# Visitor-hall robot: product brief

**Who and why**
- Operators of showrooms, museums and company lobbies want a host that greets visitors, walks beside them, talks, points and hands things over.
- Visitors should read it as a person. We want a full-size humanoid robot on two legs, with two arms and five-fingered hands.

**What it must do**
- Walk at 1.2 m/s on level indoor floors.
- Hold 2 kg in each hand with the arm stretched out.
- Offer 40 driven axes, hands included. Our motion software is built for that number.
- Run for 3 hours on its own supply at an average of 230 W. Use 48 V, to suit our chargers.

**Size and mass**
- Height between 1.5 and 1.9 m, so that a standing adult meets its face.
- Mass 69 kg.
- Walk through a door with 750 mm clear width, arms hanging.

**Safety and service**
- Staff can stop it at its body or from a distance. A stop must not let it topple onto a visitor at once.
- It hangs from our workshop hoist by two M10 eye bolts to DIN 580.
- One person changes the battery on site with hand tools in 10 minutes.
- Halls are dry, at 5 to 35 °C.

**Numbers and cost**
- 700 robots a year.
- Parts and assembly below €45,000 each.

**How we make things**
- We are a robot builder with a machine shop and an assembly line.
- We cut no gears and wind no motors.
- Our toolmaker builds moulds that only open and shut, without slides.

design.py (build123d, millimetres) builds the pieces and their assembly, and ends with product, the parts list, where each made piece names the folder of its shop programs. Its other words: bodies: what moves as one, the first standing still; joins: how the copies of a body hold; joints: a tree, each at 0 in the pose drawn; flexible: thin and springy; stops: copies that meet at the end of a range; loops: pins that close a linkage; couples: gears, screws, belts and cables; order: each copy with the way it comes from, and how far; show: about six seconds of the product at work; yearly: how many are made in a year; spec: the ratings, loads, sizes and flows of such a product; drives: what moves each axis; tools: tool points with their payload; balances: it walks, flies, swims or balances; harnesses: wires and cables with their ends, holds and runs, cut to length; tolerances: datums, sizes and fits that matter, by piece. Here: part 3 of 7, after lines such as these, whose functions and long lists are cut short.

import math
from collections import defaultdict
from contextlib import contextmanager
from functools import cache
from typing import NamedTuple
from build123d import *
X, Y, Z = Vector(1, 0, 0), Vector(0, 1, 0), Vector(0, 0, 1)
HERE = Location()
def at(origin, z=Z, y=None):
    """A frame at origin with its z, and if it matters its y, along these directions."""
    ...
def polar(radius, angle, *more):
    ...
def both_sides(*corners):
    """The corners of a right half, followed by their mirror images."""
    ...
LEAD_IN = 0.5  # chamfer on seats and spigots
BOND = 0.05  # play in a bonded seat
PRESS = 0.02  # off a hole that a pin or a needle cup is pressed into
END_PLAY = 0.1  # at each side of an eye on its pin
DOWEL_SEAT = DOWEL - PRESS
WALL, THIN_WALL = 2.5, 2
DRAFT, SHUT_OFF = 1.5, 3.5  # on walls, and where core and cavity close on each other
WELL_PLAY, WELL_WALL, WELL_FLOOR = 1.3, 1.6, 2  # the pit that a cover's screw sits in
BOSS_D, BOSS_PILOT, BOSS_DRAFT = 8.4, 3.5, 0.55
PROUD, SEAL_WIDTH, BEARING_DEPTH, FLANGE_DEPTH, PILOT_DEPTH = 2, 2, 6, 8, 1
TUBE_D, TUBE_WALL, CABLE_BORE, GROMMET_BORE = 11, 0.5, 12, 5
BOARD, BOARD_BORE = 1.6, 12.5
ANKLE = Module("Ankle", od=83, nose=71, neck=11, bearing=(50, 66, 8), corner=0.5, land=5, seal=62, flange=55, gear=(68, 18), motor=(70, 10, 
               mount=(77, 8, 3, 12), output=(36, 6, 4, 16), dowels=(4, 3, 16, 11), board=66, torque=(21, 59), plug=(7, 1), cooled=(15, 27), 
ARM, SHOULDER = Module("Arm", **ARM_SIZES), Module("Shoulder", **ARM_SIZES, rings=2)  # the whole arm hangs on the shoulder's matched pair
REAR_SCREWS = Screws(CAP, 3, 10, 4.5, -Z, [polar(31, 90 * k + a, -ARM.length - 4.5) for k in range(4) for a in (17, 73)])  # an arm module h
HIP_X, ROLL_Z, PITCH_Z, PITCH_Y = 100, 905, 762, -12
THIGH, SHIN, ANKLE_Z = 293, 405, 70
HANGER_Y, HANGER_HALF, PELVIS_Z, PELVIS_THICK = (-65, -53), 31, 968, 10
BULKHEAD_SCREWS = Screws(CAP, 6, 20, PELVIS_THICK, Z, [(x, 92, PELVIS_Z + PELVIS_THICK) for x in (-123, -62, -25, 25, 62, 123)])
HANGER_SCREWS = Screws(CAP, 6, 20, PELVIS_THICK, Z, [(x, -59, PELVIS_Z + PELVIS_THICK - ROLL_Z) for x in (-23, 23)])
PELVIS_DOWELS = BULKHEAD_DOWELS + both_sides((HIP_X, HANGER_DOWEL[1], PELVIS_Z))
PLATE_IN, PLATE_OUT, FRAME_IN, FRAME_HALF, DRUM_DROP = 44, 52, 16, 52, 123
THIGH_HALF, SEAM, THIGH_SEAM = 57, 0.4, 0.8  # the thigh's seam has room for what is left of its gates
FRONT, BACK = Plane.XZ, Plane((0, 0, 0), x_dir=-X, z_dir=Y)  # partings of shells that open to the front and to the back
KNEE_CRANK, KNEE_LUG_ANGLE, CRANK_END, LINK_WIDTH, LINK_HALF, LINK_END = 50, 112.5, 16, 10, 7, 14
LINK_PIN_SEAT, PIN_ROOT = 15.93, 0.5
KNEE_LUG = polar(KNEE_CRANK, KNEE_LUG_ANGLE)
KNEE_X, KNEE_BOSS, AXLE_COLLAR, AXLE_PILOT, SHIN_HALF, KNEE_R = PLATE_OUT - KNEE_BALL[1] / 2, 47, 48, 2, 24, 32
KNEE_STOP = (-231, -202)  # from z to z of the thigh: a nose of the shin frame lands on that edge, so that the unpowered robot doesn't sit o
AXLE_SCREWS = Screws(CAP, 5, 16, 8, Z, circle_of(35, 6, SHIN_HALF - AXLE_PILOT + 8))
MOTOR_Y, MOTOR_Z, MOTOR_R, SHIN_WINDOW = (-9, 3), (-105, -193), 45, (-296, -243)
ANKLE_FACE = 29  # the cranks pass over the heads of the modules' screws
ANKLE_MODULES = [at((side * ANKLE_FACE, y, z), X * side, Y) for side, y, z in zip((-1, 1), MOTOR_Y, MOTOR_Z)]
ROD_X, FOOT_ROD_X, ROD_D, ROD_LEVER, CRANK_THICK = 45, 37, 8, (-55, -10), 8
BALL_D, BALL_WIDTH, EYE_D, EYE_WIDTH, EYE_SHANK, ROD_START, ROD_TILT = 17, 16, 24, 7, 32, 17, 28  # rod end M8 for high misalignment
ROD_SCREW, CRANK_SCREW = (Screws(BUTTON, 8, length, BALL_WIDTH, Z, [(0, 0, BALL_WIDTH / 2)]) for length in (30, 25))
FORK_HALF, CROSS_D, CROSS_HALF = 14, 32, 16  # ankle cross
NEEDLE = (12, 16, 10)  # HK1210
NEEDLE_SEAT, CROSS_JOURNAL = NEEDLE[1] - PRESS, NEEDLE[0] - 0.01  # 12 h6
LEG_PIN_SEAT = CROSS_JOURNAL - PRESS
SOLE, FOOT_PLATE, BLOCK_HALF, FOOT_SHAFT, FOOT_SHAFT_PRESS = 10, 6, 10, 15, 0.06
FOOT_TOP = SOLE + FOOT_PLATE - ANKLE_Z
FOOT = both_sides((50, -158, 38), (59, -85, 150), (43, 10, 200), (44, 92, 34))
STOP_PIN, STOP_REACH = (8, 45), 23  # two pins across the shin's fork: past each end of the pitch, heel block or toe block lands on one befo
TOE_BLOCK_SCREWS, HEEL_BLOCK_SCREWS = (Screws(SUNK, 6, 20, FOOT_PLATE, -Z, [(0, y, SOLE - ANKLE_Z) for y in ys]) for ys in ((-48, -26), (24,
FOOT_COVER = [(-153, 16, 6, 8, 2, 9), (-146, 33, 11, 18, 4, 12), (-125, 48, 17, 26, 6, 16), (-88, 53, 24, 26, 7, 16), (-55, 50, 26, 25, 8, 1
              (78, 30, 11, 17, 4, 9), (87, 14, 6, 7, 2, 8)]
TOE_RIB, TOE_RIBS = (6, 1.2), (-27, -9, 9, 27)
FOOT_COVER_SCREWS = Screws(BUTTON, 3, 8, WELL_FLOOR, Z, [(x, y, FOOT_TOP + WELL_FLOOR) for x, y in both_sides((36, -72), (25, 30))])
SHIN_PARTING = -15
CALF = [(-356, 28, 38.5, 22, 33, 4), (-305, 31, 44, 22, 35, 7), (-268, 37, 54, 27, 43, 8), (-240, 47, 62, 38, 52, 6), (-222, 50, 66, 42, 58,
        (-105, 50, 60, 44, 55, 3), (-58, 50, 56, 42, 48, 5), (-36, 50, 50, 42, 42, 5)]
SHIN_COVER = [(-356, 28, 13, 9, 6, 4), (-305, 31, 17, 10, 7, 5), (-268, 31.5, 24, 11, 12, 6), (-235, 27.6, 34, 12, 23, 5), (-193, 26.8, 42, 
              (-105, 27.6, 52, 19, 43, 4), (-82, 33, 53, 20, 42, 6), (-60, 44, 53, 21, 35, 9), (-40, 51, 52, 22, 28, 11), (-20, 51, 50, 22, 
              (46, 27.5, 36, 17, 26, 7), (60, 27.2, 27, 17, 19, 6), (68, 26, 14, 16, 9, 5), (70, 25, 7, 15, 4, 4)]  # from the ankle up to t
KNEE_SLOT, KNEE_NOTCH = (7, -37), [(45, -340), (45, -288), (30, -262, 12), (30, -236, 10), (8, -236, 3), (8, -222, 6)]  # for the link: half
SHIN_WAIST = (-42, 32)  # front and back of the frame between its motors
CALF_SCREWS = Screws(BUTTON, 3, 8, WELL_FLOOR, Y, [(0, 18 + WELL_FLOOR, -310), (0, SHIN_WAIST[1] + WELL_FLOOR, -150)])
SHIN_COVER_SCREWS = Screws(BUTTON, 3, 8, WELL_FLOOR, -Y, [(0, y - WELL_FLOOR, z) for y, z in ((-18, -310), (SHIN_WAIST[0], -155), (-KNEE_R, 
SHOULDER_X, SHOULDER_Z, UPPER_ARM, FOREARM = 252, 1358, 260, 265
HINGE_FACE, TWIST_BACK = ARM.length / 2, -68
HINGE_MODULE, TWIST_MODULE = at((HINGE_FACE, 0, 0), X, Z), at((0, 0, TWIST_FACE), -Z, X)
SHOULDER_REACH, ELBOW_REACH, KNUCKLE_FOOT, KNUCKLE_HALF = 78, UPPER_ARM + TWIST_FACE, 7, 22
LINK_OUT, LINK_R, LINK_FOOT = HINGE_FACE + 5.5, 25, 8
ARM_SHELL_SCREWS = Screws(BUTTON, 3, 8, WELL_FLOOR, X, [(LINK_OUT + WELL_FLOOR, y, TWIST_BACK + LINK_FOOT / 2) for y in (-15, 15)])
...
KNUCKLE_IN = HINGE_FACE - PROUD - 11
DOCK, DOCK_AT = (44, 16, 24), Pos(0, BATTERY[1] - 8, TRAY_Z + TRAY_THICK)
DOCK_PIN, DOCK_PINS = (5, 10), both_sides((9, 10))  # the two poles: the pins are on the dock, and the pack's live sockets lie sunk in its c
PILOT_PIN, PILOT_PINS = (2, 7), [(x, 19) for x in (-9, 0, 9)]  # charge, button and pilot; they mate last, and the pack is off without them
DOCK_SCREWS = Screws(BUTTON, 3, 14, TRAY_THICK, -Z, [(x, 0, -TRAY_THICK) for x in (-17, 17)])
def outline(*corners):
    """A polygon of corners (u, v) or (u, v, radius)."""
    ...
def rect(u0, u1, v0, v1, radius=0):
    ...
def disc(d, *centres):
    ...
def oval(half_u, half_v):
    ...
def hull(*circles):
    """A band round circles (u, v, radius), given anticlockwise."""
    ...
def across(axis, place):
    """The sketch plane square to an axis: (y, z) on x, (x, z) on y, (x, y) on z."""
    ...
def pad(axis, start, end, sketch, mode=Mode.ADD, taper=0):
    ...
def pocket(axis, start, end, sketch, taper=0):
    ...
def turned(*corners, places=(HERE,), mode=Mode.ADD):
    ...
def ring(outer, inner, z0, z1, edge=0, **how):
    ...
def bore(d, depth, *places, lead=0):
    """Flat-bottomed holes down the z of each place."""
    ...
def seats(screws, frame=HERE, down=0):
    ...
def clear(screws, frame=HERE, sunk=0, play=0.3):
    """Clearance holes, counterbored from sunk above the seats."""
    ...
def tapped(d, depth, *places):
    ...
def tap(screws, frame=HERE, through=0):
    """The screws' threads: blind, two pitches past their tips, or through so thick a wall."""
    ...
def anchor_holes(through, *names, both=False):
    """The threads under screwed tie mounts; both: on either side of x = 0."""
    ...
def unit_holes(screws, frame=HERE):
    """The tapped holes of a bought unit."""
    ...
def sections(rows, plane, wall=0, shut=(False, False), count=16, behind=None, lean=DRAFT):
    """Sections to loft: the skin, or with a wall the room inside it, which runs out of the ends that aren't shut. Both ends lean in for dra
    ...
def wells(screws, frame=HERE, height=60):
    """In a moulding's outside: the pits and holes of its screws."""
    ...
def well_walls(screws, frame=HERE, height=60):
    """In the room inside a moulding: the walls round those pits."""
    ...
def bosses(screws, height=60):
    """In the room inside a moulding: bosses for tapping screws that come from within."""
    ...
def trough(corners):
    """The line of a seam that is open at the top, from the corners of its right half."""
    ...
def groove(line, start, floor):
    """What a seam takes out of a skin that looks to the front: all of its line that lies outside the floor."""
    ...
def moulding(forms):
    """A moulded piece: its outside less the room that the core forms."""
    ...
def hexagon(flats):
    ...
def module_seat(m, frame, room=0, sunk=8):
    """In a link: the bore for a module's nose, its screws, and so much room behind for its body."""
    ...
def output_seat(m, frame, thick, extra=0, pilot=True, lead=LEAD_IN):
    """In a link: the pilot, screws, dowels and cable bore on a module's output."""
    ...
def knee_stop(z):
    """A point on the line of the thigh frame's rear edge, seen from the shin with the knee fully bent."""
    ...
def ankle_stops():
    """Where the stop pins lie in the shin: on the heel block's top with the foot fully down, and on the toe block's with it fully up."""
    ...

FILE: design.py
@cache
def make_shin_frame():
    front, back, (upper, lower) = [y - MOTOR_R for y in MOTOR_Y], [y + MOTOR_R for y in MOTOR_Y], MOTOR_Z
    nose = (*knee_stop(KNEE_STOP[0]), 20), (*knee_stop(KNEE_STOP[1]), 1), (back[0], upper + 5, 20)
    with BuildPart() as shin:
        side = outline((-KNEE_R, 60, 13), (-9, 60, 12), (KNEE_R, 15, 30), (KNEE_R, -14, 25), (14, -48, 12), *nose, (back[0], upper - 16, 20), (SHIN_WAIST[1], upper - 28, 12),
                       (SHIN_WAIST[1], lower + 33, 12), (back[1], lower + 16, 25), (back[1], lower - 20, 40), (18, -265, 60), (18, -SHIN - 15, 17), (-18, -SHIN - 15, 17), (-18, -265, 60),
                       (front[1], lower - 18, 40), (SHIN_WAIST[0], upper - 36, 12), (front[0], upper - 18, 20), (front[0], upper + 22, 35), (-KNEE_R, -58, 15))
        pad("x", -SHIN_HALF, SHIN_HALF, side - hull((0, -262, 9), (0, -290, 7)) - hull((0, -328, 7), (0, -342, 7)))
        pocket("y", -60, 60, rect(-LINK_WIDTH / 2 - 1.5, LINK_WIDTH / 2 + 1.5, -30, 70, 6.4))  # the link's slot
        pocket("y", -60, 60, rect(-FORK_HALF, FORK_HALF, -SHIN - 30, -SHIN + 48, 8) + rect(-FORK_HALF, FORK_HALF, *SHIN_WINDOW, 8))
        for way in (X, -X):
            bore(AXLE_COLLAR, AXLE_PILOT, at(way * SHIN_HALF, way))
            tap(AXLE_SCREWS, at((0, 0, 0), way, Z))
        pocket("x", -SHIN_HALF, SHIN_HALF, disc(22) + disc(14, (-7, -46)) + disc(LINK_PIN_SEAT, KNEE_LUG) + disc(NEEDLE_SEAT, (0, -SHIN)) + disc(STOP_PIN[0] - PRESS, *ankle_stops()))
        for where in ANKLE_MODULES:
            module_seat(ANKLE, where, room=50, sunk=0)
        anchor_holes(0, "shin")
        for screws in (CALF_SCREWS, SHIN_COVER_SCREWS):
            tap(screws)
    return shin.part


@cache
def make_ankle_crank():
    """On the outer side of the left shin, and the inner side of the right one."""
    face = ANKLE_FACE
    with BuildPart() as crank:
        pad("x", face - PILOT_DEPTH, face + CRANK_THICK, hull((0, 0, ANKLE.flange / 2 + 2), (*ROD_LEVER, 9)))
        output_seat(ANKLE, at((face, 0, 0), X, Y), CRANK_THICK)
        pocket("x", face - PILOT_DEPTH, ROD_X, disc(ROD_SCREW.d, ROD_LEVER))  # M8
    return crank.part


def rod_length(k):
    return math.hypot(ROD_X - FOOT_ROD_X, MOTOR_Y[k], SHIN + MOTOR_Z[k])


def make_ankle_rod(k):
    with BuildPart() as rod:
        ring(ROD_D, 0, -ROD_START, ROD_START - round(rod_length(k)), LEAD_IN)  # M8 at both ends
    return rod.part


def ball_eye(ball, eye, width):
    """The eye round a ball whose bolt lies along x."""
    pad("x", -width / 2, width / 2, disc(eye))
    Sphere(ball / 2 + 0.03, rotation=(0, 90, 0), mode=Mode.SUBTRACT)


def make_rod_end():
    with BuildPart() as end:
        turned((0, -9), (EYE_WIDTH - 0.5, -9), (EYE_WIDTH - 0.5, -12), (12, -16), (12, -EYE_SHANK), (ROD_D, -EYE_SHANK), (ROD_D, 1 - ROD_START), (0, 1 - ROD_START))
        ball_eye(BALL_D, EYE_D, EYE_WIDTH)
    return end.part


def make_ball(d, width, hole):
    with BuildPart() as ball:
        Sphere(d / 2)
        ring(hole + 1.8, 0, -width / 2, width / 2)
        pocket("z", -d, d, disc(hole))
    return ball.part


def make_ankle_cross():
    body, end, journal = CROSS_HALF - END_PLAY, CROSS_HALF + NEEDLE[2] - 0.5, CROSS_JOURNAL
    with BuildPart() as cross:
        turned((0, -end), (journal, -end, LEAD_IN), (journal, -body), (CROSS_D, -body, 3), (CROSS_D, body, 3), (journal, body), (journal, end, LEAD_IN), (0, end))
        for side in (1, -1):
            pocket("x", side * (FORK_HALF - END_PLAY), side * CROSS_D, rect(-20, 20, -20, 20))
        pocket("x", -CROSS_D, CROSS_D, disc(LEG_PIN_SEAT))
    return cross.part


def make_toe_block():
    nose, top = ROD_LEVER[0] - 12, ROD_LEVER[1] + 12
    with BuildPart() as block:
        side = outline((-CROSS_HALF, FOOT_TOP), (-CROSS_HALF, BLOCK_HALF, 2), (-30, BLOCK_HALF, 8), (-38, top - 1, 12), (nose, top, 10), (nose, -19, 10), (-58, -33, 12), (-58, FOOT_TOP))
        pad("x", -BLOCK_HALF, BLOCK_HALF, side - disc(FOOT_SHAFT, ROD_LEVER))
        bore(NEEDLE_SEAT, NEEDLE[2], at((0, -CROSS_HALF, 0), Y), lead=LEAD_IN)
        tap(TOE_BLOCK_SCREWS)
    return block.part


def make_heel_block():
    with BuildPart() as block:
        pad("x", -BLOCK_HALF, BLOCK_HALF, outline((CROSS_HALF, FOOT_TOP), (CROSS_HALF, BLOCK_HALF, 2), (30, BLOCK_HALF, 6), (34, -22, 12), (50, -30, 5), (50, FOOT_TOP)))
        bore(NEEDLE_SEAT, NEEDLE[2], at((0, CROSS_HALF, 0), -Y), lead=LEAD_IN)
        tap(HEEL_BLOCK_SCREWS)
    return block.part


def make_foot_shaft():
    half = FOOT_ROD_X - BALL_WIDTH / 2
    with BuildPart() as shaft:
        ring(FOOT_SHAFT + FOOT_SHAFT_PRESS, 0, -half, half, LEAD_IN)
        tapped(ROD_SCREW.d, 17, Pos(0, 0, half), at((0, 0, -half), -Z))
    return shaft.part


def make_foot_plate():
    with BuildPart() as plate:
        pad("z", SOLE - ANKLE_Z, FOOT_TOP, outline(*FOOT))
        clear(TOE_BLOCK_SCREWS)
        clear(HEEL_BLOCK_SCREWS)
        tap(FOOT_COVER_SCREWS, through=FOOT_PLATE)
    return plate.part


def make_sole():
    with BuildPart() as sole:
        pad("z", -ANKLE_Z, SOLE - ANKLE_Z, outline(*FOOT))
        for screws in (TOE_BLOCK_SCREWS, HEEL_BLOCK_SCREWS):  # the foot comes off with its sole on
            pocket("z", -ANKLE_Z, SOLE - ANKLE_Z, hull(*[(x, y, 7.5) for x, y, _ in screws.seats]))
    return sole.part


@cache
def foot_cover_forms():
    plane = Plane.XY.offset(FOOT_TOP)
    with BuildPart() as outside:
        loft(sections(FOOT_COVER, plane.offset(TOE_RIB[1]), count=24))
        pad("z", FOOT_TOP, 0, Sketch() + [hull((x, -138, TOE_RIB[0] / 2), (0.8 * x, -82, TOE_RIB[0] / 2)) for x in TOE_RIBS], Mode.INTERSECT)
        loft(sections(FOOT_COVER, plane, count=24))
        wells(FOOT_COVER_SCREWS)
    with BuildPart() as room:
        loft(sections(FOOT_COVER, plane, THIN_WALL, (True, True), count=24))
        pad("z", FOOT_TOP, 0, rect(-BLOCK_HALF - 3, BLOCK_HALF + 3, -66, 53, 4), taper=DRAFT)
        well_walls(FOOT_COVER_SCREWS)
    return outside.part, room.part

@cache
def calf_cover_forms():
    plane = BACK.offset(SHIN_PARTING)
    with BuildPart() as outside:
        loft(sections(CALF, plane, count=26))
        pocket("x", -60, 60, outline((-20, -42), (4, -42), (50, -97), (50, 0), (-20, 0)))  # the hollow of the knee
        wells(CALF_SCREWS)
    with BuildPart() as room:
        loft(sections(CALF, plane, THIN_WALL, count=26))
        well_walls(CALF_SCREWS)
    return outside.part, room.part


@cache
def shin_cover_forms():
    """Kneecap and shin in one."""
    plane = FRONT.offset(2 * SEAM - SHIN_PARTING)
    with BuildPart() as outside:
        loft(sections(SHIN_COVER, plane, count=48))
        wells(SHIN_COVER_SCREWS)
    with BuildPart() as room:
        loft(sections(SHIN_COVER, plane, THIN_WALL, (False, True), count=48))
        pad("x", -60, 60, outline((0, -256), (-30, -244, 20), (-45, -212, 40), (-58, -118, 60), (-61, -66, 22), (-40, -51, 20), (0, -46)))  # both motors and their cranks stand out of its sides
        for side in (1, -1):  # round the cheeks of the thigh
            pad("x", side * (PLATE_IN - 1.5), side * 60, outline((0, -42), (-39, -32, 25), (-43, 12), (0, 14)))
            pad("x", side * (ANKLE_FACE - 2), side * 60, outline((0, -46), (-53, -49.3, 16), (-78, -80), (-78, -112), (0, -112)))  # and over the crank
        pad("x", -60, 60, disc(AXLE_COLLAR + 4))
        pad("y", 0, KNEE_SLOT[1], rect(-KNEE_SLOT[0] - 2, KNEE_SLOT[0] + 2, 50, 80), taper=SHUT_OFF)
        well_walls(SHIN_COVER_SCREWS)
    return outside.part, room.part


# ---------------------------------------------------------------- arms


def make_knuckle(reach):
    """Stands on one module's output and holds the next module by its nose."""
    outer, under, shoulder = HINGE_FACE - PROUD, reach - KNUCKLE_FOOT, reach == SHOULDER_REACH
    elbow = [(36, 14.5, 35), (KNUCKLE_HALF, 28.5, 9), (KNUCKLE_HALF, 60, 2), (14, 66, 9), (14, under)]
    with BuildPart() as knuckle:
        pad("x", KNUCKLE_IN, outer, outline(*both_sides((36, -36, 35.5), *([(36, 16, 25), (KNUCKLE_HALF, 34, 8), (KNUCKLE_HALF, under)] if shoulder else elbow))))
        foot, stem = (82, KNUCKLE_HALF) if shoulder else (54, 14)
        pad("z", under, reach + PILOT_DEPTH, (disc(foot) & rect(-50, KNUCKLE_IN, -50, 50)) + outline((0, -26), (KNUCKLE_IN, -stem - 5), (KNUCKLE_IN, stem + 5), (0, 26)) + rect(0, outer, -stem, stem))
        pocket("x", KNUCKLE_IN, HINGE_FACE - ARM.neck, rect(-40, 40, -40, ARM.od / 2 + 1))
        module_seat(ARM, HINGE_MODULE)
        output_seat(ARM, at((0, 0, reach), -Z, X), KNUCKLE_FOOT)
        anchor_holes(11, "knuckle", "shoulder foot" if shoulder else "elbow stem")
        if shoulder:  # for the cap, whichever edge lies on top
            for side in (1, -1):
                tap(CAP_SCREWS._replace(way=Y * side, seats=[(-y, side * z, -x) for x, y, z in CAP_SCREWS.seats]))
        else:
            tap(COLLAR_SCREWS, through=11)
            for side in (1, -1):
                tap(ELBOW_SCREWS._replace(way=-Y * side, seats=[(x, side * y, z) for x, y, z in ELBOW_SCREWS.seats[:1]]))
    return knuckle.part


def make_arm_link():
    top = TWIST_BACK + LINK_FOOT
    with BuildPart() as link:
        pad("x", HINGE_FACE - PILOT_DEPTH, LINK_OUT, outline(*both_sides((19, TWIST_BACK), (19, top), (LINK_R, -10, 30), (LINK_R, LINK_R, 24.5))))
        pad("z", TWIST_BACK, top, outline(*both_sides((17, -35, 25), (HINGE_FACE - 4, -19, 6), (LINK_OUT, -19), (LINK_OUT, 19), (HINGE_FACE - 4, 19, 6), (17, 35, 25))) - disc(ARM.board_d + 1))
        output_seat(ARM, HINGE_MODULE, LINK_OUT - HINGE_FACE)
        clear(REAR_SCREWS, TWIST_MODULE, sunk=LINK_FOOT, play=1.5)
        anchor_holes(LINK_FOOT, "link")
        for turn in (0, 180):
            tap(ARM_SHELL_SCREWS, Rot(0, 0, turn))
    return link.part


def sleeve(rows, d, wall=0):
    """Half a sleeve with a round cheek, or the room inside it."""
    lean = 2 * math.tan(math.radians(DRAFT))
    loft(sections(rows, SIDE, wall, count=12))
    turned((0, 0), (d - 2 * wall + lean * DISC_HEIGHT, 0), (d - 2 * wall, DISC_HEIGHT - wall, wall - 4), (0, DISC_HEIGHT - wall), places=[at((0, 0, 0), X, Y)])


@cache
def upper_arm_shell_forms(hand):
    lips = UPPER_ARM_LIPS[::hand]
    with BuildPart() as outside:
        sleeve(UPPER_ARM_SKIN, SHOULDER_DISC)
        wells(ARM_SHELL_SCREWS)
    with BuildPart() as room:
        sleeve(UPPER_ARM_SKIN, SHOULDER_DISC, THIN_WALL)
        pad("x", 0, HINGE_FACE + 1, outline((-60, lips[0]), (-20, lips[0]), (20, lips[1]), (60, lips[1]), (60, 60), (-60, 60)), taper=DRAFT)
        well_walls(ARM_SHELL_SCREWS)
    return outside.part, room.part


@cache
def forearm_shell_forms(hand):
    """Beside the cheek, a shoulder slopes up under the elbow; at the back a tongue rises from it to the elbow's cover."""
    def beside(wall):
        for side, start in ((hand, 0), (-hand, FOREARM_TONGUE[0] - wall)):
            pocket("x", start, DISC_HEIGHT + 1, outline(*[(side * (y - wall), z - wall, *r) for y, z, *r in FOREARM_LIP]), taper=-BOSS_DRAFT)

    _, lip, top = FOREARM_TONGUE
    window = outline(*[(-hand * y, z) for y, z in ((-50, lip), (29.7, lip), (32.6, top), (50, top), (50, 42), (-50, 42))])  # the mould's parting steps up round it
    with BuildPart() as outside:
        sleeve(FOREARM_SKIN, ELBOW_DISC)
        beside(0)
        pad("x", 0, HINGE_FACE + 1, window, taper=SHUT_OFF)
        wells(ARM_SHELL_SCREWS)
    with BuildPart() as room:
        sleeve(FOREARM_SKIN, ELBOW_DISC, THIN_WALL)
        beside(WELL_WALL)
        pad("x", 0, HINGE_FACE + 1, window, taper=SHUT_OFF)
        well_walls(ARM_SHELL_SCREWS)
    return outside.part, room.part


@cache
def shoulder_cap_forms():
    """A hood over the roll module, between the upper arm's cheeks."""
    hood = lambda r, end: outline((end, KNUCKLE_HALF), (r - 6, KNUCKLE_HALF), (r - 18, r, r - 16), (end + 1, r, r - 37))
    with BuildPart() as outside:
        pad("y", -50, 50, hood(CAP_R, -69))
        pad("z", KNUCKLE_HALF, 50, rect(-80, 60, -CAP_HALF - 1, CAP_HALF + 1), Mode.INTERSECT, DRAFT)
        for y in (0, 62):
            wells(CAP_SCREWS, Pos(0, y, 0))
    with BuildPart() as room:
        pad("y", -50, 50, hood(CAP_R - WALL, -69 + THIN_WALL))
        for y in (0, 62):
            well_walls(CAP_SCREWS, Pos(0, y, 0))
    return outside.part, room.part


@cache
def elbow_collar_forms(side):
    plane = SIDE if side > 0 else Plane((0, 0, 0), x_dir=-Y, z_dir=-X)
    with BuildPart() as outside:
        loft(sections(ELBOW_COLLAR, plane, count=8))
        wells(COLLAR_SCREWS if side > 0 else COLLAR_TIES)
    with BuildPart() as room:
        loft(sections(ELBOW_COLLAR, plane, THIN_WALL, count=8))
        well_walls(COLLAR_SCREWS if side > 0 else COLLAR_TIES)
        if side > 0:
            bosses(COLLAR_TIES)
    return outside.part, room.part


@cache
def elbow_cover_forms(half):
    """Both halves are drawn as the front one lies."""
    def swell(wall):
        pad("x", -50, 50, disc(2 * (ELBOW_R - wall)))
        pad("y", 0, -50, rect(-ELBOW_HALF - 2 * wall, ELBOW_HALF + 2 * wall, -50, 50), Mode.INTERSECT, BOSS_DRAFT)
        loft(sections(ELBOW_COVER, FRONT, wall, (True, False), count=16))
        if half == "front":  # it ends short under the module, so that it comes off with the elbow bent
            pad("y", 0, -10, rect(-40, 40, -45, -25), taper=SHUT_OFF)

    with BuildPart() as outside:
        swell(0)
        pad("y", 0, -50, outline(*both_sides((ELBOW_ARCH[0][0], -50), *ELBOW_ARCH)), Mode.INTERSECT, DRAFT)
        wells(ELBOW_SCREWS)
    with BuildPart() as room:
        swell(ELBOW_WALL)
        for side in (1, -1):
            loft([across("y", y) * rect(*sorted((side * x, side * 50)), 0, top) for y, x, top in ELBOW_SIDE])
            if half == "back":
                pad("y", 0, -50, rect(*sorted((side * ELBOW_WAY[0], side * 60)), *ELBOW_WAY[1:], 8), taper=SHUT_OFF)
        well_walls(ELBOW_SCREWS)
    return outside.part, room.part


def make_elbow_standoff():
    with BuildPart() as standoff:
        pad("z", 0, 2 * KNUCKLE_HALF, hexagon(5.5) - disc(ELBOW_SCREWS.d))
    return standoff.part


def pusher_seats(point):
    return [at((side * point[0], *point[1:]), X * side) for side in (1, -1)]


def make_wrist_post():
    head, under, lug = POST_HALF, WRIST_TOP - KNUCKLE_FOOT, WRIST_TOP - 15
    with BuildPart() as post:
        pad("z", WRIST_TOP - KNUCKLE_FOOT, WRIST_TOP + PILOT_DEPTH, rect(-26, 26, -27, 27, 13))
        for side in (1, -1):  # lugs for the covers
            pad("x", -13, 13, outline((side * 27, WRIST_TOP), (side * 27, lug), (side * 20, lug), (side * 20, under, 3.5), (side * 16, under), (side * 16, WRIST_TOP)))
        eye = both_sides((-POST_NECK, 26, 10), (-POST_NECK, 9, 6), (-POST_EYE, 2, 5), (-POST_EYE, -POST_EYE, 7))
        pad("x", -head, head, outline(*eye, (POST_Y[1], 40, 10), (POST_Y[1], 93, 4), (19, 93, 5), (27, lug), (27, WRIST_TOP - 1), (-27, WRIST_TOP - 1), (-27, lug), (POST_Y[0], 88, 6), (POST_Y[0], 40, 10)))
        pocket("x", -head, head, rect(-9, 8, 95, WRIST_TOP - KNUCKLE_FOOT, 4))  # the cable leaves sideways
        pocket("z", WRIST_TOP, WRIST_TOP - 14, disc(CABLE_BORE + 4))
        pocket("x", -head, head, disc(WRIST_PIN + 0.03) + disc(PUSHER_SCREW.d, PUSHER_TOP[1:]))
        tap(WRIST_BOARD_SCREWS)
        anchor_holes(2 * head, "wrist post")
        for turn in (0, 180):
            output_seat(ARM, Pos(0, 0, FOREARM) * Rot(0, 0, turn) * TWIST_MODULE, KNUCKLE_FOOT, extra=4, lead=0)
            tap(WRIST_COVER_SCREWS, Rot(0, 0, turn), through=9)
    return post.part


def make_wrist_cross():
    x, y, z = GIMBAL
    with BuildPart() as cross:
        pad("z", -z, z, rect(-x, x, -y, y, 4) - rect(-POST_HALF - END_PLAY, POST_HALF + END_PLAY, -GIMBAL_WINDOW, GIMBAL_WINDOW, 2))
        pocket("x", -x, x, disc(WRIST_PIN - PRESS))
        pocket("y", -y, y, disc(YOKE_PIN - PRESS))
    return cross.part


def make_wrist_yoke():
    x, y, bottom, top = WRIST_YOKE
    with BuildPart() as yoke:
        pad("z", bottom, top, rect(-x, x, -y, y, 5))
        pocket("z", top, -12, rect(-GIMBAL[0] - 2, GIMBAL[0] + 2, -GIMBAL[1] - END_PLAY, GIMBAL[1] + END_PLAY, 3))
        pocket("y", -y, y, disc(YOKE_PIN + 0.03))
        pocket("x", -x, x, disc(PUSHER_SCREW.d, *both_sides(PUSHER_FOOT[1:])))
        clear(HAND_SCREWS, sunk=3)
    return yoke.part


@cache
def wrist_cover_forms():
    with BuildPart() as outside:
        loft(sections(WRIST_SKIN, FRONT, count=6, lean=1))
        wells(WRIST_COVER_SCREWS)
    with BuildPart() as room:
        loft(sections(WRIST_SKIN, FRONT, THIN_WALL, count=6, lean=1))
        well_walls(WRIST_COVER_SCREWS)
    return outside.part, room.part


@cache
def wrist_cuff_forms():
    """Half of the rubber bumper ring, bonded under the rim of a wrist cover."""
    with BuildPart() as outside:
        loft(sections(CUFF, FRONT, count=5, lean=1))
        split(bisect_by=Plane((0, 0, WRIST_SKIN[0][0]), z_dir=(0, *polar(1, 89))), keep=Keep.BOTTOM)  # along the cover's drafted rim
    with BuildPart() as room:
        loft(sections(CUFF, FRONT, WALL, count=5, lean=1))
    return outside.part, room.part


def make_wrist_board():
    with BuildPart() as board:
        pad("z", 0, BOARD, rect(-WRIST_BOARD[0] / 2, WRIST_BOARD[0] / 2, -WRIST_BOARD[1] / 2, WRIST_BOARD[1] / 2, 2) - disc(2.2, *[(0, p[2] - WRIST_BOARD_Z) for p in WRIST_BOARD_SCREWS.seats]))
    return board.part


def make_wrist_gap_pad():
    """As squeezed between the post and the board's converter, between the two spacers."""
    low, high = (seat[2] for seat in WRIST_BOARD_SCREWS.seats)
    with BuildPart() as piece:
        pad("y", POST_Y[0], POST_Y[0] - SPACER, rect(-POST_HALF, POST_HALF, low + 2.5, high - 2.5))
    return piece.part


def make_pusher_case():
    with BuildPart() as case:
        turned((0, -6), (3, -6), (3, -9), (PUSHER_D, PUSHER_CASE[0] - 2), (PUSHER_D, PUSHER_CASE[1], 1), (PUSHER_ROD + 0.1, PUSHER_CASE[1]), (PUSHER_ROD + 0.1, -36), (0, -36))
        ball_eye(SMALL_BALL[0], 14, 3.5)
    return case.part


def make_pusher_rod():
    with BuildPart() as rod:
        turned((0, 6), (3, 6), (3, 12), (PUSHER_ROD, 14), (PUSHER_ROD, 50), (0, 50))
        ball_eye(SMALL_BALL[0], 14, 3.5)
    return rod.part


# ---------------------------------------------------------------- hands


def knuckle_at(y):
    return Pos(KNUCKLE_X, y, KNUCKLE_Z)


@cache
def make_palm():
    top, floor, gap = WRIST_YOKE[2], KNUCKLE_X + MICRO_X - MICRO_CASE / 2, FINGER_HALF + 0.2
    with BuildPart() as palm:
        pad("x", PALM_X, PALM_SPLIT, outline(*both_sides((PALM_HALF, KNUCKLE_Z - 5), (PALM_HALF, -46, 30), (25, top))))
        pad("y", -PALM_HALF, PALM_HALF, outline((PALM_X, 0), (PALM_X, KNUCKLE_Z - 5, 7), (1, KNUCKLE_Z - 5, 4), (PALM_SPLIT, KNUCKLE_Z + 9, 4), (PALM_SPLIT, 0)), Mode.INTERSECT)
        for y in FINGER_Y:
            pocket("x", PALM_X, PALM_SPLIT, rect(y - gap, y + gap, KNUCKLE_Z - 15, KNUCKLE_Z + 13, 3))
            pocket("x", floor, PALM_SPLIT, rect(y - MICRO_CASE / 2 - 0.1, y + MICRO_CASE / 2 + 0.1, KNUCKLE_Z, KNUCKLE_Z + MICRO_Z[1] + 3, 3))
            clear(MICRO_SCREWS, knuckle_at(y), sunk=10)
        pocket("y", -PALM_HALF, PALM_HALF, disc(FINGER_PIN + BOND, (KNUCKLE_X, KNUCKLE_Z), (KNUCKLE_X + LINK_ROOT[0], KNUCKLE_Z + LINK_ROOT[1])))
        pocket("x", PALM_X, PALM_SPLIT, hull((-21, -36.5, 4.5), (-7, -36.5, 4.5)))  # for the thumb's leads
        clear(THUMB_SERVO_SCREWS, sunk=20)
        for screws in (HAND_SCREWS, HAND_COVER_SCREWS, HAND_BOARD_SCREWS):
            tap(screws)
        for screws in KEEPER_SCREWS:
            tap(screws, through=5)
    return palm.part


@cache
def hand_cover_forms():
    plane = SIDE.offset(PALM_SPLIT)
    with BuildPart() as outside:
        loft(sections(HAND_SKIN, plane, count=12))
        wells(HAND_COVER_SCREWS)
    with BuildPart() as room:
        loft(sections(HAND_SKIN, plane, THIN_WALL, (True, False), count=12))
        well_walls(HAND_COVER_SCREWS)
    return outside.part, room.part


@cache
def palm_pad_forms(side):
    """The rubber face of the hand."""
    forms = []
    for wall in (0, THIN_WALL):
        with BuildPart() as form:
            loft(sections(PALM_SKIN, PALM_PLANE, wall, (True, False), count=10))
            loft(sections(THENAR_SKIN, PALM_PLANE.shift_origin((PALM_X, side * THUMB_AXIS[1], 0)), wall, (True, False), count=14))
        forms.append(form.part)
    return forms


def make_hand_board():
    with BuildPart() as board:
        pad("z", 0, BOARD, outline(*HAND_BOARD) - disc(2.2, *[p[1:] for p in HAND_BOARD_SCREWS.seats]))
        pocket("z", 0, BOARD, disc(MICRO_PIN + 0.2, *[(y + u, KNUCKLE_Z + v) for y in FINGER_Y for u, v in MICRO_PINS]))
    return board.part


@cache
def segment_forms(size):
    length, rows = PHALANX[size], PHALANX_SKIN[size]
    with BuildPart() as outside:
        loft(sections(rows, FINGER_PLANE, count=12))
    with BuildPart() as room:
        loft(sections(rows, FINGER_PLANE, 2.2, count=12))
        for half, z in ((rows[0][1], (-length - 18, 11 - length)), (rows[-1][1], (-10, 20))):  # its back is open over both joints
            pad("x", -5, 15, rect(2.15 - half, half - 2.15, *z), taper=DRAFT)
        pad("y", -12, 12, outline((-5, -10), (-2.8, -5), (-2.8, 2), (4, 9.5), (-5, 9.5)))  # passes the link's pin
        pad("y", -12, 12, outline((-5, -length - 1), (-5, -length - 6), (0, -length - 6)))
    return outside.part, room.part


def make_segment(size):
    with BuildPart() as segment:
        add(moulding(segment_forms(size)))
        pocket("y", -12, 12, disc(FINGER_PIN + 0.1) + disc(FINGER_PIN, DRIVE_PIN, (0, -PHALANX[size])))
    return segment.part


@cache
def tip_forms(size):
    ribs = [z - TIP[size] for z in TIP_RIBS]
    with BuildPart() as outside:
        loft(sections(FINGERTIP_SKIN[size], FINGER_PLANE, count=18))
    with BuildPart() as room:
        loft(sections(FINGERTIP_SKIN[size], FINGER_PLANE, 1.7, (True, False), count=18))
        pad("x", -5, 15, rect(-4.4, 4.4, -6, 20), taper=DRAFT)
        pad("y", -12, 12, outline((-5, 1), (3, 9), (-5, 9)))
        for rib in [rect(-12, 12, z - TIP_RIB / 2, z + TIP_RIB / 2) for z in ribs] + [rect(-TIP_RIB / 2, TIP_RIB / 2, ribs[-1], ribs[0])]:
            pocket("x", -5, 15, rib, taper=-BOSS_DRAFT)
    return outside.part, room.part


def make_tip(size):
    with BuildPart() as tip:
        add(moulding(tip_forms(size)))
        pocket("y", -12, 12, disc(FINGER_PIN + 0.1) + disc(FINGER_PIN, LINK_TIP))
    return tip.part


def finger_link_length(size):
    return math.dist(LINK_ROOT, (LINK_TIP[0], LINK_TIP[1] - PHALANX[size]))


def make_finger_link(size):
    length, thick = finger_link_length(size), THUMB_LINK_THICK if size == "thumb" else LINK_THICK
    with BuildPart() as link:
        side = outline(*both_sides((2.3, -length - 2.3, 2.2), (2.3, -length + 1.5, 2), (1.2, -length + 5, 4), (1.2, -5, 4), (2.3, -1.5, 2), (2.3, 2.3, 2.2)))
        pad("y", -thick / 2, thick / 2, side - disc(FINGER_PIN + 0.1, (0, 0), (0, -length)))
    return link.part


def make_finger_pad(thick=FINGER_PAD[2]):
    with BuildPart() as piece:
        pad("z", 0, thick, rect(-FINGER_PAD[0] / 2, FINGER_PAD[0] / 2, -FINGER_PAD[1] / 2, FINGER_PAD[1] / 2, 3))
    return piece.part


def make_finger_plate():
    return make_finger_pad(FINGER_PLATE)


def make_thumb_plate():
    with BuildPart() as plate:
        pad("z", 0, FINGER_PLATE, outline(*THUMB_PLATE))
    return plate.part


def make_fingertip_pad():
    with BuildPart() as piece:
        pad("z", 0, FINGER_PAD[2], outline(*TIP_PAD))
    return piece.part


def make_thumb_base():
    floor, hub = MICRO_X - MICRO_CASE / 2, lambda x, z: (lambda p: (p.X, p.Z))((THUMB_HUB_AT * Pos(x, 0, z)).position)
    belly = floor - THUMB_SCREWS.grip
    with BuildPart() as base:
        side = outline((-8, -4.5, 5), (9, -4.5, 4), (THUMB_BACK, 16, 10), (THUMB_BACK, 54, 3), (-12, 54, 6), (*hub(-6, 8), 2), hub(-6, 0), (belly, hub(19.5, 0)[1], 3), (belly, 17, 4), (-8, 11, 4))
        pad("y", -THUMB_HALF, THUMB_HALF, side - disc(FINGER_PIN, (0, 0), LINK_ROOT))
        pocket("x", -9, 20, rect(-THUMB_ROOT - 0.2, THUMB_ROOT + 0.2, -20, 15, 3))
        pocket("x", floor, 20, rect(-6.3, 6.3, 0, 80))
        for side in (1, -1):  # the hub is narrower, and turns clear of the palm
            pocket("x", -13, -30, rect(side * FINGER_HALF, side * 20, 30, 70))
        clear(THUMB_SCREWS)
        tap(THUMB_COVER_SCREWS)
        bore(THUMB_SHAFT, THUMB_BORE, THUMB_HUB_AT * Pos(0, 0, THUMB_BORE))
        bore(THUMB_SET_SCREW.d, 2 * THUMB_HALF, THUMB_HUB_AT * at((0, THUMB_HALF, 4), Y))
        bore(4.5, THUMB_HALF - 6, *[THUMB_HUB_AT * at((0, side * THUMB_HALF, 4), Y * side) for side in (1, -1)])
    return base.part


@cache
def thumb_cover_forms():
    with BuildPart() as outside:
        loft(sections(THUMB_SKIN, THUMB_PLANE, count=14))
        wells(THUMB_COVER_SCREWS)
    with BuildPart() as room:
        loft(sections(THUMB_SKIN, THUMB_PLANE, WELL_WALL, (False, True), count=14))
        well_walls(THUMB_COVER_SCREWS)
    return outside.part, room.part


def make_micro_case(pins):
    half = MICRO_CASE / 2
    with BuildPart() as case:
        pad("z", *MICRO_Z, rect(MICRO_X - half, MICRO_X + half, -half, half, 1))
        pocket("z", MICRO_Z[0], MICRO_Z[0] + 18, disc(MICRO_ROD + 0.1, (MICRO_X, 0)))
        unit_holes(MICRO_SCREWS if pins else THUMB_SCREWS)
        if pins:
            pad("x", MICRO_X + half, MICRO_X + half + 3.5, disc(MICRO_PIN, *MICRO_PINS))
    return case.part


def make_micro_rod():
    """Its slotted head takes the finger's drive pin."""
    with BuildPart() as rod:
        pad("y", -3, 3, rect(2.3, 10, -2.3, 2.3, 2) - hull((4.4, 0, FINGER_PIN / 2 + 0.03), (8.2, 0, FINGER_PIN / 2 + 0.03)))
        pad("z", 1.5, 29, disc(MICRO_ROD, (MICRO_X, 0)))
    return rod.part


def make_thumb_servo():
    deep, wide, low, high = THUMB_SERVO
    with BuildPart() as servo:
        pad("z", low, high, rect(-deep / 2, deep / 2, -wide / 2, wide / 2, 1.5))
        bore(THUMB_SHAFT + 0.1, 8, Pos(0, 0, high))
        for frame in thumb_servo_frames():
            unit_holes(THUMB_SERVO_SCREWS, frame)
    return servo.part


def thumb_servo_frames():
    """Its tapped holes, on both flanks."""
    shift = Pos(-THUMB_AXIS[0], -THUMB_AXIS[1])
    return shift, Pos(0, -2 * (FINGER_PITCH + THUMB_AXIS[1])) * Rot(0, 0, 180) * shift


def make_thumb_servo_shaft():
    with BuildPart() as shaft:
        pad("z", THUMB_SERVO[3] - 7.9, THUMB_SERVO[3] + 8, disc(THUMB_SHAFT - 0.02))
        for side in (1, -1):
            pocket("z", THUMB_SERVO[3] + 2, THUMB_SERVO[3] + 8, rect(side * 1.5, side * 3, -3, 3))
    return shaft.part


# ---------------------------------------------------------------- torso frame


def mirrored(screws):
    """The screws of both sides, where they stand along y or z."""
    return screws._replace(seats=both_sides(*screws.seats))

def make_pelvis_plate():
    with BuildPart() as plate:
        pad("z", PELVIS_Z, PELVIS_TOP, rect(-132, 132, -66, 104, 5) - disc(DOWEL_SEAT, *[p[:2] for p in PELVIS_DOWELS]))
        pocket("z", PELVIS_Z, PELVIS_TOP, Sketch() + [rect(side * x0, side * x1, y0, y1, 8) for x0, x1, y0, y1 in PELVIS_WINDOWS for side in (1, -1)])
        for screws, frame in ((BULKHEAD_SCREWS, HERE), (mirrored(UPRIGHT_SCREWS), HERE), (HANGER_SCREWS, Pos(HIP_X, 0, ROLL_Z)), (HANGER_SCREWS, Pos(-HIP_X, 0, ROLL_Z))):
            clear(screws, frame)
        for screws, frame in ((ANGLE_SCREWS, PELVIS_ANGLE_AT), (BOX_SCREWS, IMU_AT), (BOX_SCREWS, RECEIVER_AT), (PANEL_SCREWS, PANEL_AT)):
            tap(screws, frame, through=PELVIS_THICK)
        anchor_holes(PELVIS_THICK, "pelvis plate", both=True)
        for screws in BAND_SCREWS.values():
            tap(screws)
    return plate.part


def make_upright():
    """Drawn in its place on the left; the right one is the same plate."""
    top, y = DECK_Z[0], UPRIGHT_Y
    with BuildPart() as upright:
        side = outline((-45, PELVIS_TOP), (y, PELVIS_TOP), (y, 1312, 20), (50, top), (-50, top), (-y, 1295, 20), (-y, TRAY_Z, 5), (-45, 1046, 15))
        pad("x", *UPRIGHT_X, side - hull((0, SHOULDER_Z, ARM.od / 2 + 1), (0, top + 10, ARM.od / 2 + 1)) - [rect(*window, 10) for window in UPRIGHT_WINDOWS])
        for screws in TRAY_SCREWS.values():
            clear(screws)
        clear(COMPUTER_SCREWS, COMPUTER_AT)
        tap(RESISTOR_SCREWS, RESISTOR_AT, through=UPRIGHT_X[1] - UPRIGHT_X[0])
        for screws in (UPRIGHT_SCREWS, DECK_SCREWS, FRONT_PLATE_SCREWS, BACK_SCREWS, FAN_PLATE_SCREWS):
            tap(screws)
    return upright.part


def make_tray(z):
    """The plates under and over the battery."""
    half = UPRIGHT_X[0]
    with BuildPart() as tray:
        pad("z", z, z + TRAY_THICK, rect(-half, half, -UPRIGHT_Y if z == TRAY_Z else -48, TRAY_BACK, 3) - rect(*TRAY_WINDOWS[z], 12))
        for side in (1, -1):
            tap(TRAY_SCREWS[z]._replace(way=X * side, seats=[(side * x, *rest) for x, *rest in TRAY_SCREWS[z].seats]))
        tap(BATTERY_SCREWS)
        tap(HATCH_SCREWS)
        if z == TRAY_Z:
            pocket("z", z, z + TRAY_THICK, rect(-70, -28, -68, -48, 8) + rect(28, 70, -68, -48, 8))  # cables from the pelvis
            clear(DOCK_SCREWS, DOCK_AT)
            clear(SPEAKER_SCREWS, SPEAKER_AT)
        else:
            tap(POWER_BOARD_SCREWS, POWER_BOARD_AT, through=TRAY_THICK)
    return tray.part


def make_front_plate():
    with BuildPart() as plate:
        pad("y", -UPRIGHT_Y - FRONT_PLATE, -UPRIGHT_Y, rect(-94, 94, 1088, 1290, 4) - rect(-38, 38, 1135, 1260, 12))
        clear(mirrored(FRONT_PLATE_SCREWS))
        clear(CHEST_SCREWS)
        clear(CAMERA_SCREWS, CHEST_CAMERA_AT)
    return plate.part


def make_fan_plate():
    with BuildPart() as plate:
        face = outline(*both_sides((82, 1271), (82, 1263, 2), (99, 1263, 4), (99, 1306, 4), (78, 1337, 4)))
        pad("y", UPRIGHT_Y, UPRIGHT_Y + FAN_PLATE, face - disc(FAN[2], *both_sides((FAN_X, FAN_Z))) - disc(13, *both_sides((UPRIGHT_MID, BACK_SCREWS.seats[-1][2]))))
        clear(mirrored(FAN_PLATE_SCREWS))
        clear(REAR_CAMERA_SCREWS, REAR_CAMERA_AT)
        for shift in (0, -2 * FAN_X):
            tap(FAN_SCREWS, Pos(shift, 0, 0) * FAN_AT, through=FAN_PLATE)
    return plate.part


def make_deck():
    with BuildPart() as deck:
        pad("z", *DECK_Z, outline(*both_sides((90, -52, 20), (RING_X[1], -40, 3), (RING_X[1], 40, 3), (90, 52, 20))) - disc(20) - [slot_of(side * DECK_WAY, 22, 14) for side in (1, -1)])
        pocket("z", *DECK_Z, disc(HOIST_D, *both_sides((HOIST_X, 0))))
        for screws in (mirrored(DECK_SCREWS), mirrored(RING_SCREWS), YAW_SERVO_SCREWS):
            clear(screws)
        tap(COLLAR_FIXING, through=DECK_Z[1] - DECK_Z[0])
    return deck.part


def make_hoist_socket():
    """Pressed into the deck from below; its flange carries the robot."""
    (flange, thick), seat, deck = HOIST_FLANGE, HOIST_D + 2 * PRESS, DECK_Z[1] - DECK_Z[0]
    with BuildPart() as piece:
        turned((HOIST_THREAD, -thick), (flange, -thick, 0.3), (flange, 0), (seat, 0), (seat, deck), (HOIST_D - 0.4, deck + 1), (HOIST_D - 0.4, HOIST_TOP - DECK_Z[0], 0.3), (HOIST_THREAD, HOIST_TOP - DECK_Z[0]))
    return piece.part


def panel_seat(name):
    return at((PANEL_UNITS[name][0], 0, PANEL_Z), -Y, Z)


def make_service_panel():
    _, leg, wall = ANGLE
    with BuildPart() as panel:
        pad("x", -PANEL_LENGTH / 2, PANEL_LENGTH / 2, outline((0, 0), (leg, 0), (leg, wall), (wall, wall), (wall, leg), (0, leg)))
        clear(PANEL_SCREWS)
        bore(PANEL_HOLE, wall, *map(panel_seat, PANEL_UNITS))
        bore(12, wall, *seats(BULKHEAD_SCREWS, PANEL_AT.inverse(), -wall)[2:4])  # round the heads of two screws
    return panel.part


def make_shoulder_ring():
    with BuildPart() as holder:
        pad("x", *RING_X, outline(*both_sides((41, SHOULDER_Z - 41, 40), (41, DECK_Z[0]))))
        module_seat(SHOULDER, SHOULDER_MODULE, room=20)
        tap(RING_SCREWS)
    return holder.part


def make_camera_angle():
    length, leg, wall = ANGLE
    with BuildPart() as angle:
        pad("x", -length / 2, length / 2, outline((0, 0), (leg, 0), (leg, wall), (wall, wall), (wall, leg), (0, leg)))
        clear(ANGLE_SCREWS)
        clear(CAMERA_SCREWS, at((0, 0, ANGLE_HOLE), -Y, Z))
        clear(FACE_SCREWS, HEAD_ANGLE_AT.inverse())
    return angle.part


def make_power_board():
    with BuildPart() as board:
        pad("z", 0, BOARD, rect(-POWER_BOARD[0] / 2, POWER_BOARD[0] / 2, -POWER_BOARD[1] / 2, POWER_BOARD[1] / 2, 3) - disc(3.2, *[p[:2] for p in POWER_BOARD_SCREWS.seats]))
    return board.part


# ---------------------------------------------------------------- bought units of torso and head


def make_unit(size, screws, radius=3):
    """A cased unit that stands on z = 0 and is screwed from below."""
    with BuildPart() as unit:
        pad("z", 0, size[2], rect(-size[0] / 2, size[0] / 2, -size[1] / 2, size[1] / 2, radius))
        unit_holes(screws)
    return unit.part


def make_computer():
    thick, length, high, _ = COMPUTER
    with BuildPart() as computer:
        add(make_unit((length, high, thick), COMPUTER_SCREWS))
        for x in range(-48, 49, 8):  # cooling fins round the fan
            pocket("z", thick, thick - 10, rect(x - 2.5, x + 2.5, -high, high))
        pocket("z", thick, thick - 11, disc(60))
    return computer.part


def make_fan():
    side, deep, throat = FAN
    with BuildPart() as fan:
        pad("z", 0, deep, rect(-side / 2, side / 2, -side / 2, side / 2, 4) - disc(throat) + disc(24))
        pad("z", deep - 2, deep, rect(-side / 2, side / 2, -1.5, 1.5) + rect(-1.5, 1.5, -side / 2, side / 2))
        clear(FAN_SCREWS)
    return fan.part


def make_rear_camera():
    with BuildPart() as camera:
        add(make_unit(REAR_CAMERA, REAR_CAMERA_SCREWS))
        turned((0, 0), (REAR_LENS[0], 0), (*REAR_LENS, -3), (0, REAR_LENS[1]))
    return camera.part


def make_sensor_box():
    length, wide, high = SENSOR_BOX
    with BuildPart() as box:
        pad("z", 0, high, rect(-length / 2, length / 2, -wide / 2, wide / 2, 3))
        pad("z", 0, BOX_SCREWS.grip, rect(-32, 32, -6, 6, 5))
        clear(BOX_SCREWS)
    return box.part


def make_battery():
    half, front, high = BATTERY
    low = TRAY_Z + TRAY_THICK
    with BuildPart() as battery:
        pad("y", front, TRAY_BACK - 0.5, rect(-half, half, low, low + high, 8))
        pad("y", TRAY_BACK - 1, TRAY_BACK, rect(-42, 42, low, low + high))
        pad("y", TRAY_BACK, TRAY_BACK + 3, rect(-42, 42, TRAY_Z - 1, SHELF_Z + TRAY_THICK + 1, 4))
        pad("z", low + high / 2 - 8, low + high / 2 + 8, rect(-50, 50, TRAY_BACK - 8, TRAY_BACK + 21, 6) - rect(-42, 42, TRAY_BACK, TRAY_BACK + 16, 3))  # handle
        for (d, length), places in ((DOCK_PIN, DOCK_PINS), (PILOT_PIN, PILOT_PINS)):
            pocket("y", front, front + length + 1, disc(d, *[(x, low + z) for x, z in places]))
        clear(BATTERY_SCREWS)
    return battery.part


def make_panel_unit(name):
    """Its head stands on z = 0, and its threaded body passes the panel."""
    _, d, high = PANEL_UNITS[name]
    with BuildPart() as unit:
        ring(PANEL_HOLE, 0, -PANEL_BODY, 0)
        if name == "Stop button":
            turned((0, 0), (20, 0), (20, high - 10), (d, high - 10), (d, high, -5), (0, high))
        else:
            turned((0, 0), (d, 0), (d, high, 0.5), (13, high), (13, 1.5), (0, 1.5))
    return unit.part


def make_braking_resistor():
    wide, length, high = RESISTOR
    with BuildPart() as resistor:
        pad("z", 0, RESISTOR_SCREWS.grip, rect(-wide / 2, wide / 2, -length / 2, length / 2))
        pad("y", -length / 2, length / 2, outline(*both_sides((7, 0), (7, high, 3))))
        clear(RESISTOR_SCREWS)
    return resistor.part


def make_light_bar():
    wide, length, high = LIGHT_BAR
    with BuildPart() as bar:
        pad("y", -length / 2, length / 2, outline(*both_sides((wide / 2, 0), (wide / 2, high, 2))))
    return bar.part


def make_ear_lamp():
    length, wide, high = EAR_SOCKET
    with BuildPart() as lamp:
        pad("z", 0, EAR_LAMP[1], disc(EAR_LAMP[0]))
        pad("z", 0, -high, rect(-length / 2, length / 2, -wide / 2, wide / 2))
    return lamp.part


def make_lidar():
    with BuildPart() as lidar:
        add(make_unit((65, 65, 34), LIDAR_SCREWS, 8))
        turned((0, 34), (48, 34), (44, 60, -20), (0, 60))
    return lidar.part


def make_yaw_servo():
    with BuildPart() as servo:
        turned((CABLE_BORE + 4, DECK_Z[1]), (SERVO_D, DECK_Z[1], 1), (SERVO_D, NECK_Z - 2, 1), (HORN_D + 0.1, NECK_Z - 2), (HORN_D + 0.1, NECK_Z - 8.1), (CABLE_BORE + 4, NECK_Z - 8.1))
        unit_holes(YAW_SERVO_SCREWS)
    return servo.part


def make_yaw_horn():
    with BuildPart() as horn:
        ring(HORN_D, CABLE_BORE + 4, NECK_Z - 8, NECK_Z)
        unit_holes(NECK_SCREWS)
    return horn.part


def make_nod_servo():
    with BuildPart() as servo:
        pad("x", -SERVO_HALF, SERVO_HALF, outline(*both_sides((19, NOD_Z - 19, 18), (19, HEAD_PLATE_Z))) - disc(24.1, (0, NOD_Z)))
        unit_holes(HEAD_PLATE_SCREWS)
    return servo.part


def make_nod_shaft():
    with BuildPart() as shaft:
        pad("x", -SERVO_HALF - 1, SERVO_HALF + 1, disc(24, (0, NOD_Z)))
        for turn in (0, 180):
            unit_holes(NOD_SCREWS, Rot(0, 0, turn))
    return shaft.part


def make_pillar():
    with BuildPart() as pillar:
        pad("z", 0, PILLAR_LENGTH, hexagon(7))
        pad("z", 0, -HEAD_PLATE, disc(4))
        bore(4, 10, Pos(0, 0, PILLAR_LENGTH))
    return pillar.part


# ---------------------------------------------------------------- torso shells


def slot_of(z, length, width):
    return hull(((width - length) / 2, z, width / 2), ((length - width) / 2, z, width / 2))


def chest_openings():
    strip = lambda side: outline(*[(side * x, *rest) for x, *rest in LIGHT_STRIP])
    return {"camera window": slot_of(*CHEST_SLOT), "speaker grille": slot_of(*CHEST_INSERT), "left strip": strip(1), "right strip": strip(-1)}


def hatch_opening():
    return rect(-HATCH[0], HATCH[0], *HATCH[1:], 8)


@cache
def torso_skin(back, wall=0):
    with BuildPart() as skin:
        loft(sections(*((BACK_SKIN, BACK) if back else (CHEST, FRONT)), wall, (False, True), count=28, lean=1))
    return skin.part


def torso_ways():
    """The openings for both shoulders, the hoist sockets and the neck."""
    pad("x", -200, 200, disc(SHOULDER_HOLE, (0, SHOULDER_Z)))
    pad("z", DECK_Z[0], 1430, disc(HOIST_D + 1, *both_sides((HOIST_X, 0))))
    pad("z", DECK_Z[0], 1430, oval(COLLAR_OVAL[0] + 1, COLLAR_OVAL[1] + 1))


@cache
def shoulder_bezel_forms():
    (outer, inner, thick), spigot = BEZEL, BEZEL_X - RING_X[1]
    with BuildPart() as outside:
        turned((0, thick), (outer, thick), (outer, 0), (SHOULDER_HOLE - 1, 0), (SHOULDER_HOLE - 1.2, -spigot), (0, -spigot))
    with BuildPart() as room:
        turned((0, thick), (inner + 0.3, thick), (inner, -spigot - 1), (0, -spigot - 1))
    return outside.part, room.part


@cache
def chest_forms():
    with BuildPart() as room:
        add(torso_skin(False, WALL))
        torso_ways()
        for opening in chest_openings().values():
            pad("y", -80, -150, opening)
        bosses(CHEST_SCREWS)
    seam = groove(trough(BREASTPLATE), -40, torso_skin(False, GROOVE[1]))
    return moulding((torso_skin(False), seam)), room.part


@cache
def inlay_forms(name):
    """What fills an opening of the chest, flush with it."""
    opening = chest_openings()[name].face()
    with BuildPart() as outside:
        add(torso_skin(False))
        pad("y", -80, -150, Sketch([Face(opening.outer_wire().offset_2d(-INLAY_GAP))]), Mode.INTERSECT)
        if name == "speaker grille":
            pocket("y", -100, -150, disc(2.5, *[(x, CHEST_INSERT[0]) for x in range(-48, 49, 6)]))
    return outside.part, torso_skin(False, THIN_WALL)


@cache
def back_shell_forms():
    with BuildPart() as outside:
        add(torso_skin(True))
        wells(BACK_SCREWS)
    with BuildPart() as room:
        add(torso_skin(True, WALL))
        torso_ways()
        pad("y", 80, 150, hatch_opening())
        throat, lean = FAN[2] + 1, 60 * math.tan(math.radians(BOSS_DRAFT))
        chords = [(k * VENT_PITCH, int(math.sqrt(((throat - VENT) / 2 - 1) ** 2 - (k * VENT_PITCH) ** 2))) for k in range(-3, 4)]
        slots = [(FAN_X + x, FAN_Z - half, FAN_Z + half) for x, half in chords] + [(x, *z) for x in range(*INLET_X, VENT_PITCH) for z in INLET_Z]
        for side in (1, -1):  # a duct leads from each fan to its slots
            turned((throat, 0), (throat + 3, 0), (throat + 3 + lean, 30), (throat - lean, 30), places=[at((side * FAN_X, FAN_AT.position.Y + FAN[1] + 0.5, FAN_Z), Y)], mode=Mode.SUBTRACT)
            pad("y", 100, 150, Sketch() + [hull((side * x, low, VENT / 2), (side * x, high, VENT / 2)) for x, low, high in slots], taper=BOSS_DRAFT)
        pad("y", 100, 150, disc(REAR_LENS[0] + 1.5, (0, FAN_Z)), taper=BOSS_DRAFT)
        well_walls(BACK_SCREWS)
    return outside.part, room.part


@cache
def hatch_forms():
    with BuildPart() as outside:
        add(torso_skin(True))
        pad("y", TRAY_BACK, 150, rect(0.8 - HATCH[0], HATCH[0] - 0.8, HATCH[1] + 0.8, HATCH[2] - 0.8, 7.2), Mode.INTERSECT)
        wells(HATCH_SCREWS)
    with BuildPart() as room:
        add(torso_skin(True, WALL))
        well_walls(HATCH_SCREWS)
    return outside.part, room.part


def band_seams():
    with BuildPart() as floor:
        loft(sections(BAND_FRONT, FRONT.offset(-BAND_Y), GROOVE[1], count=10, lean=1))
    corners = [rect(x - GROOVE[0] / 2, x + GROOVE[0] / 2, BAND_FRONT[0][0] - 5, POD_SEAM[-1][1]) for x in (-BAND_SEAM, BAND_SEAM)]
    return groove(trough(POD_SEAM) + corners, -20, floor.part)
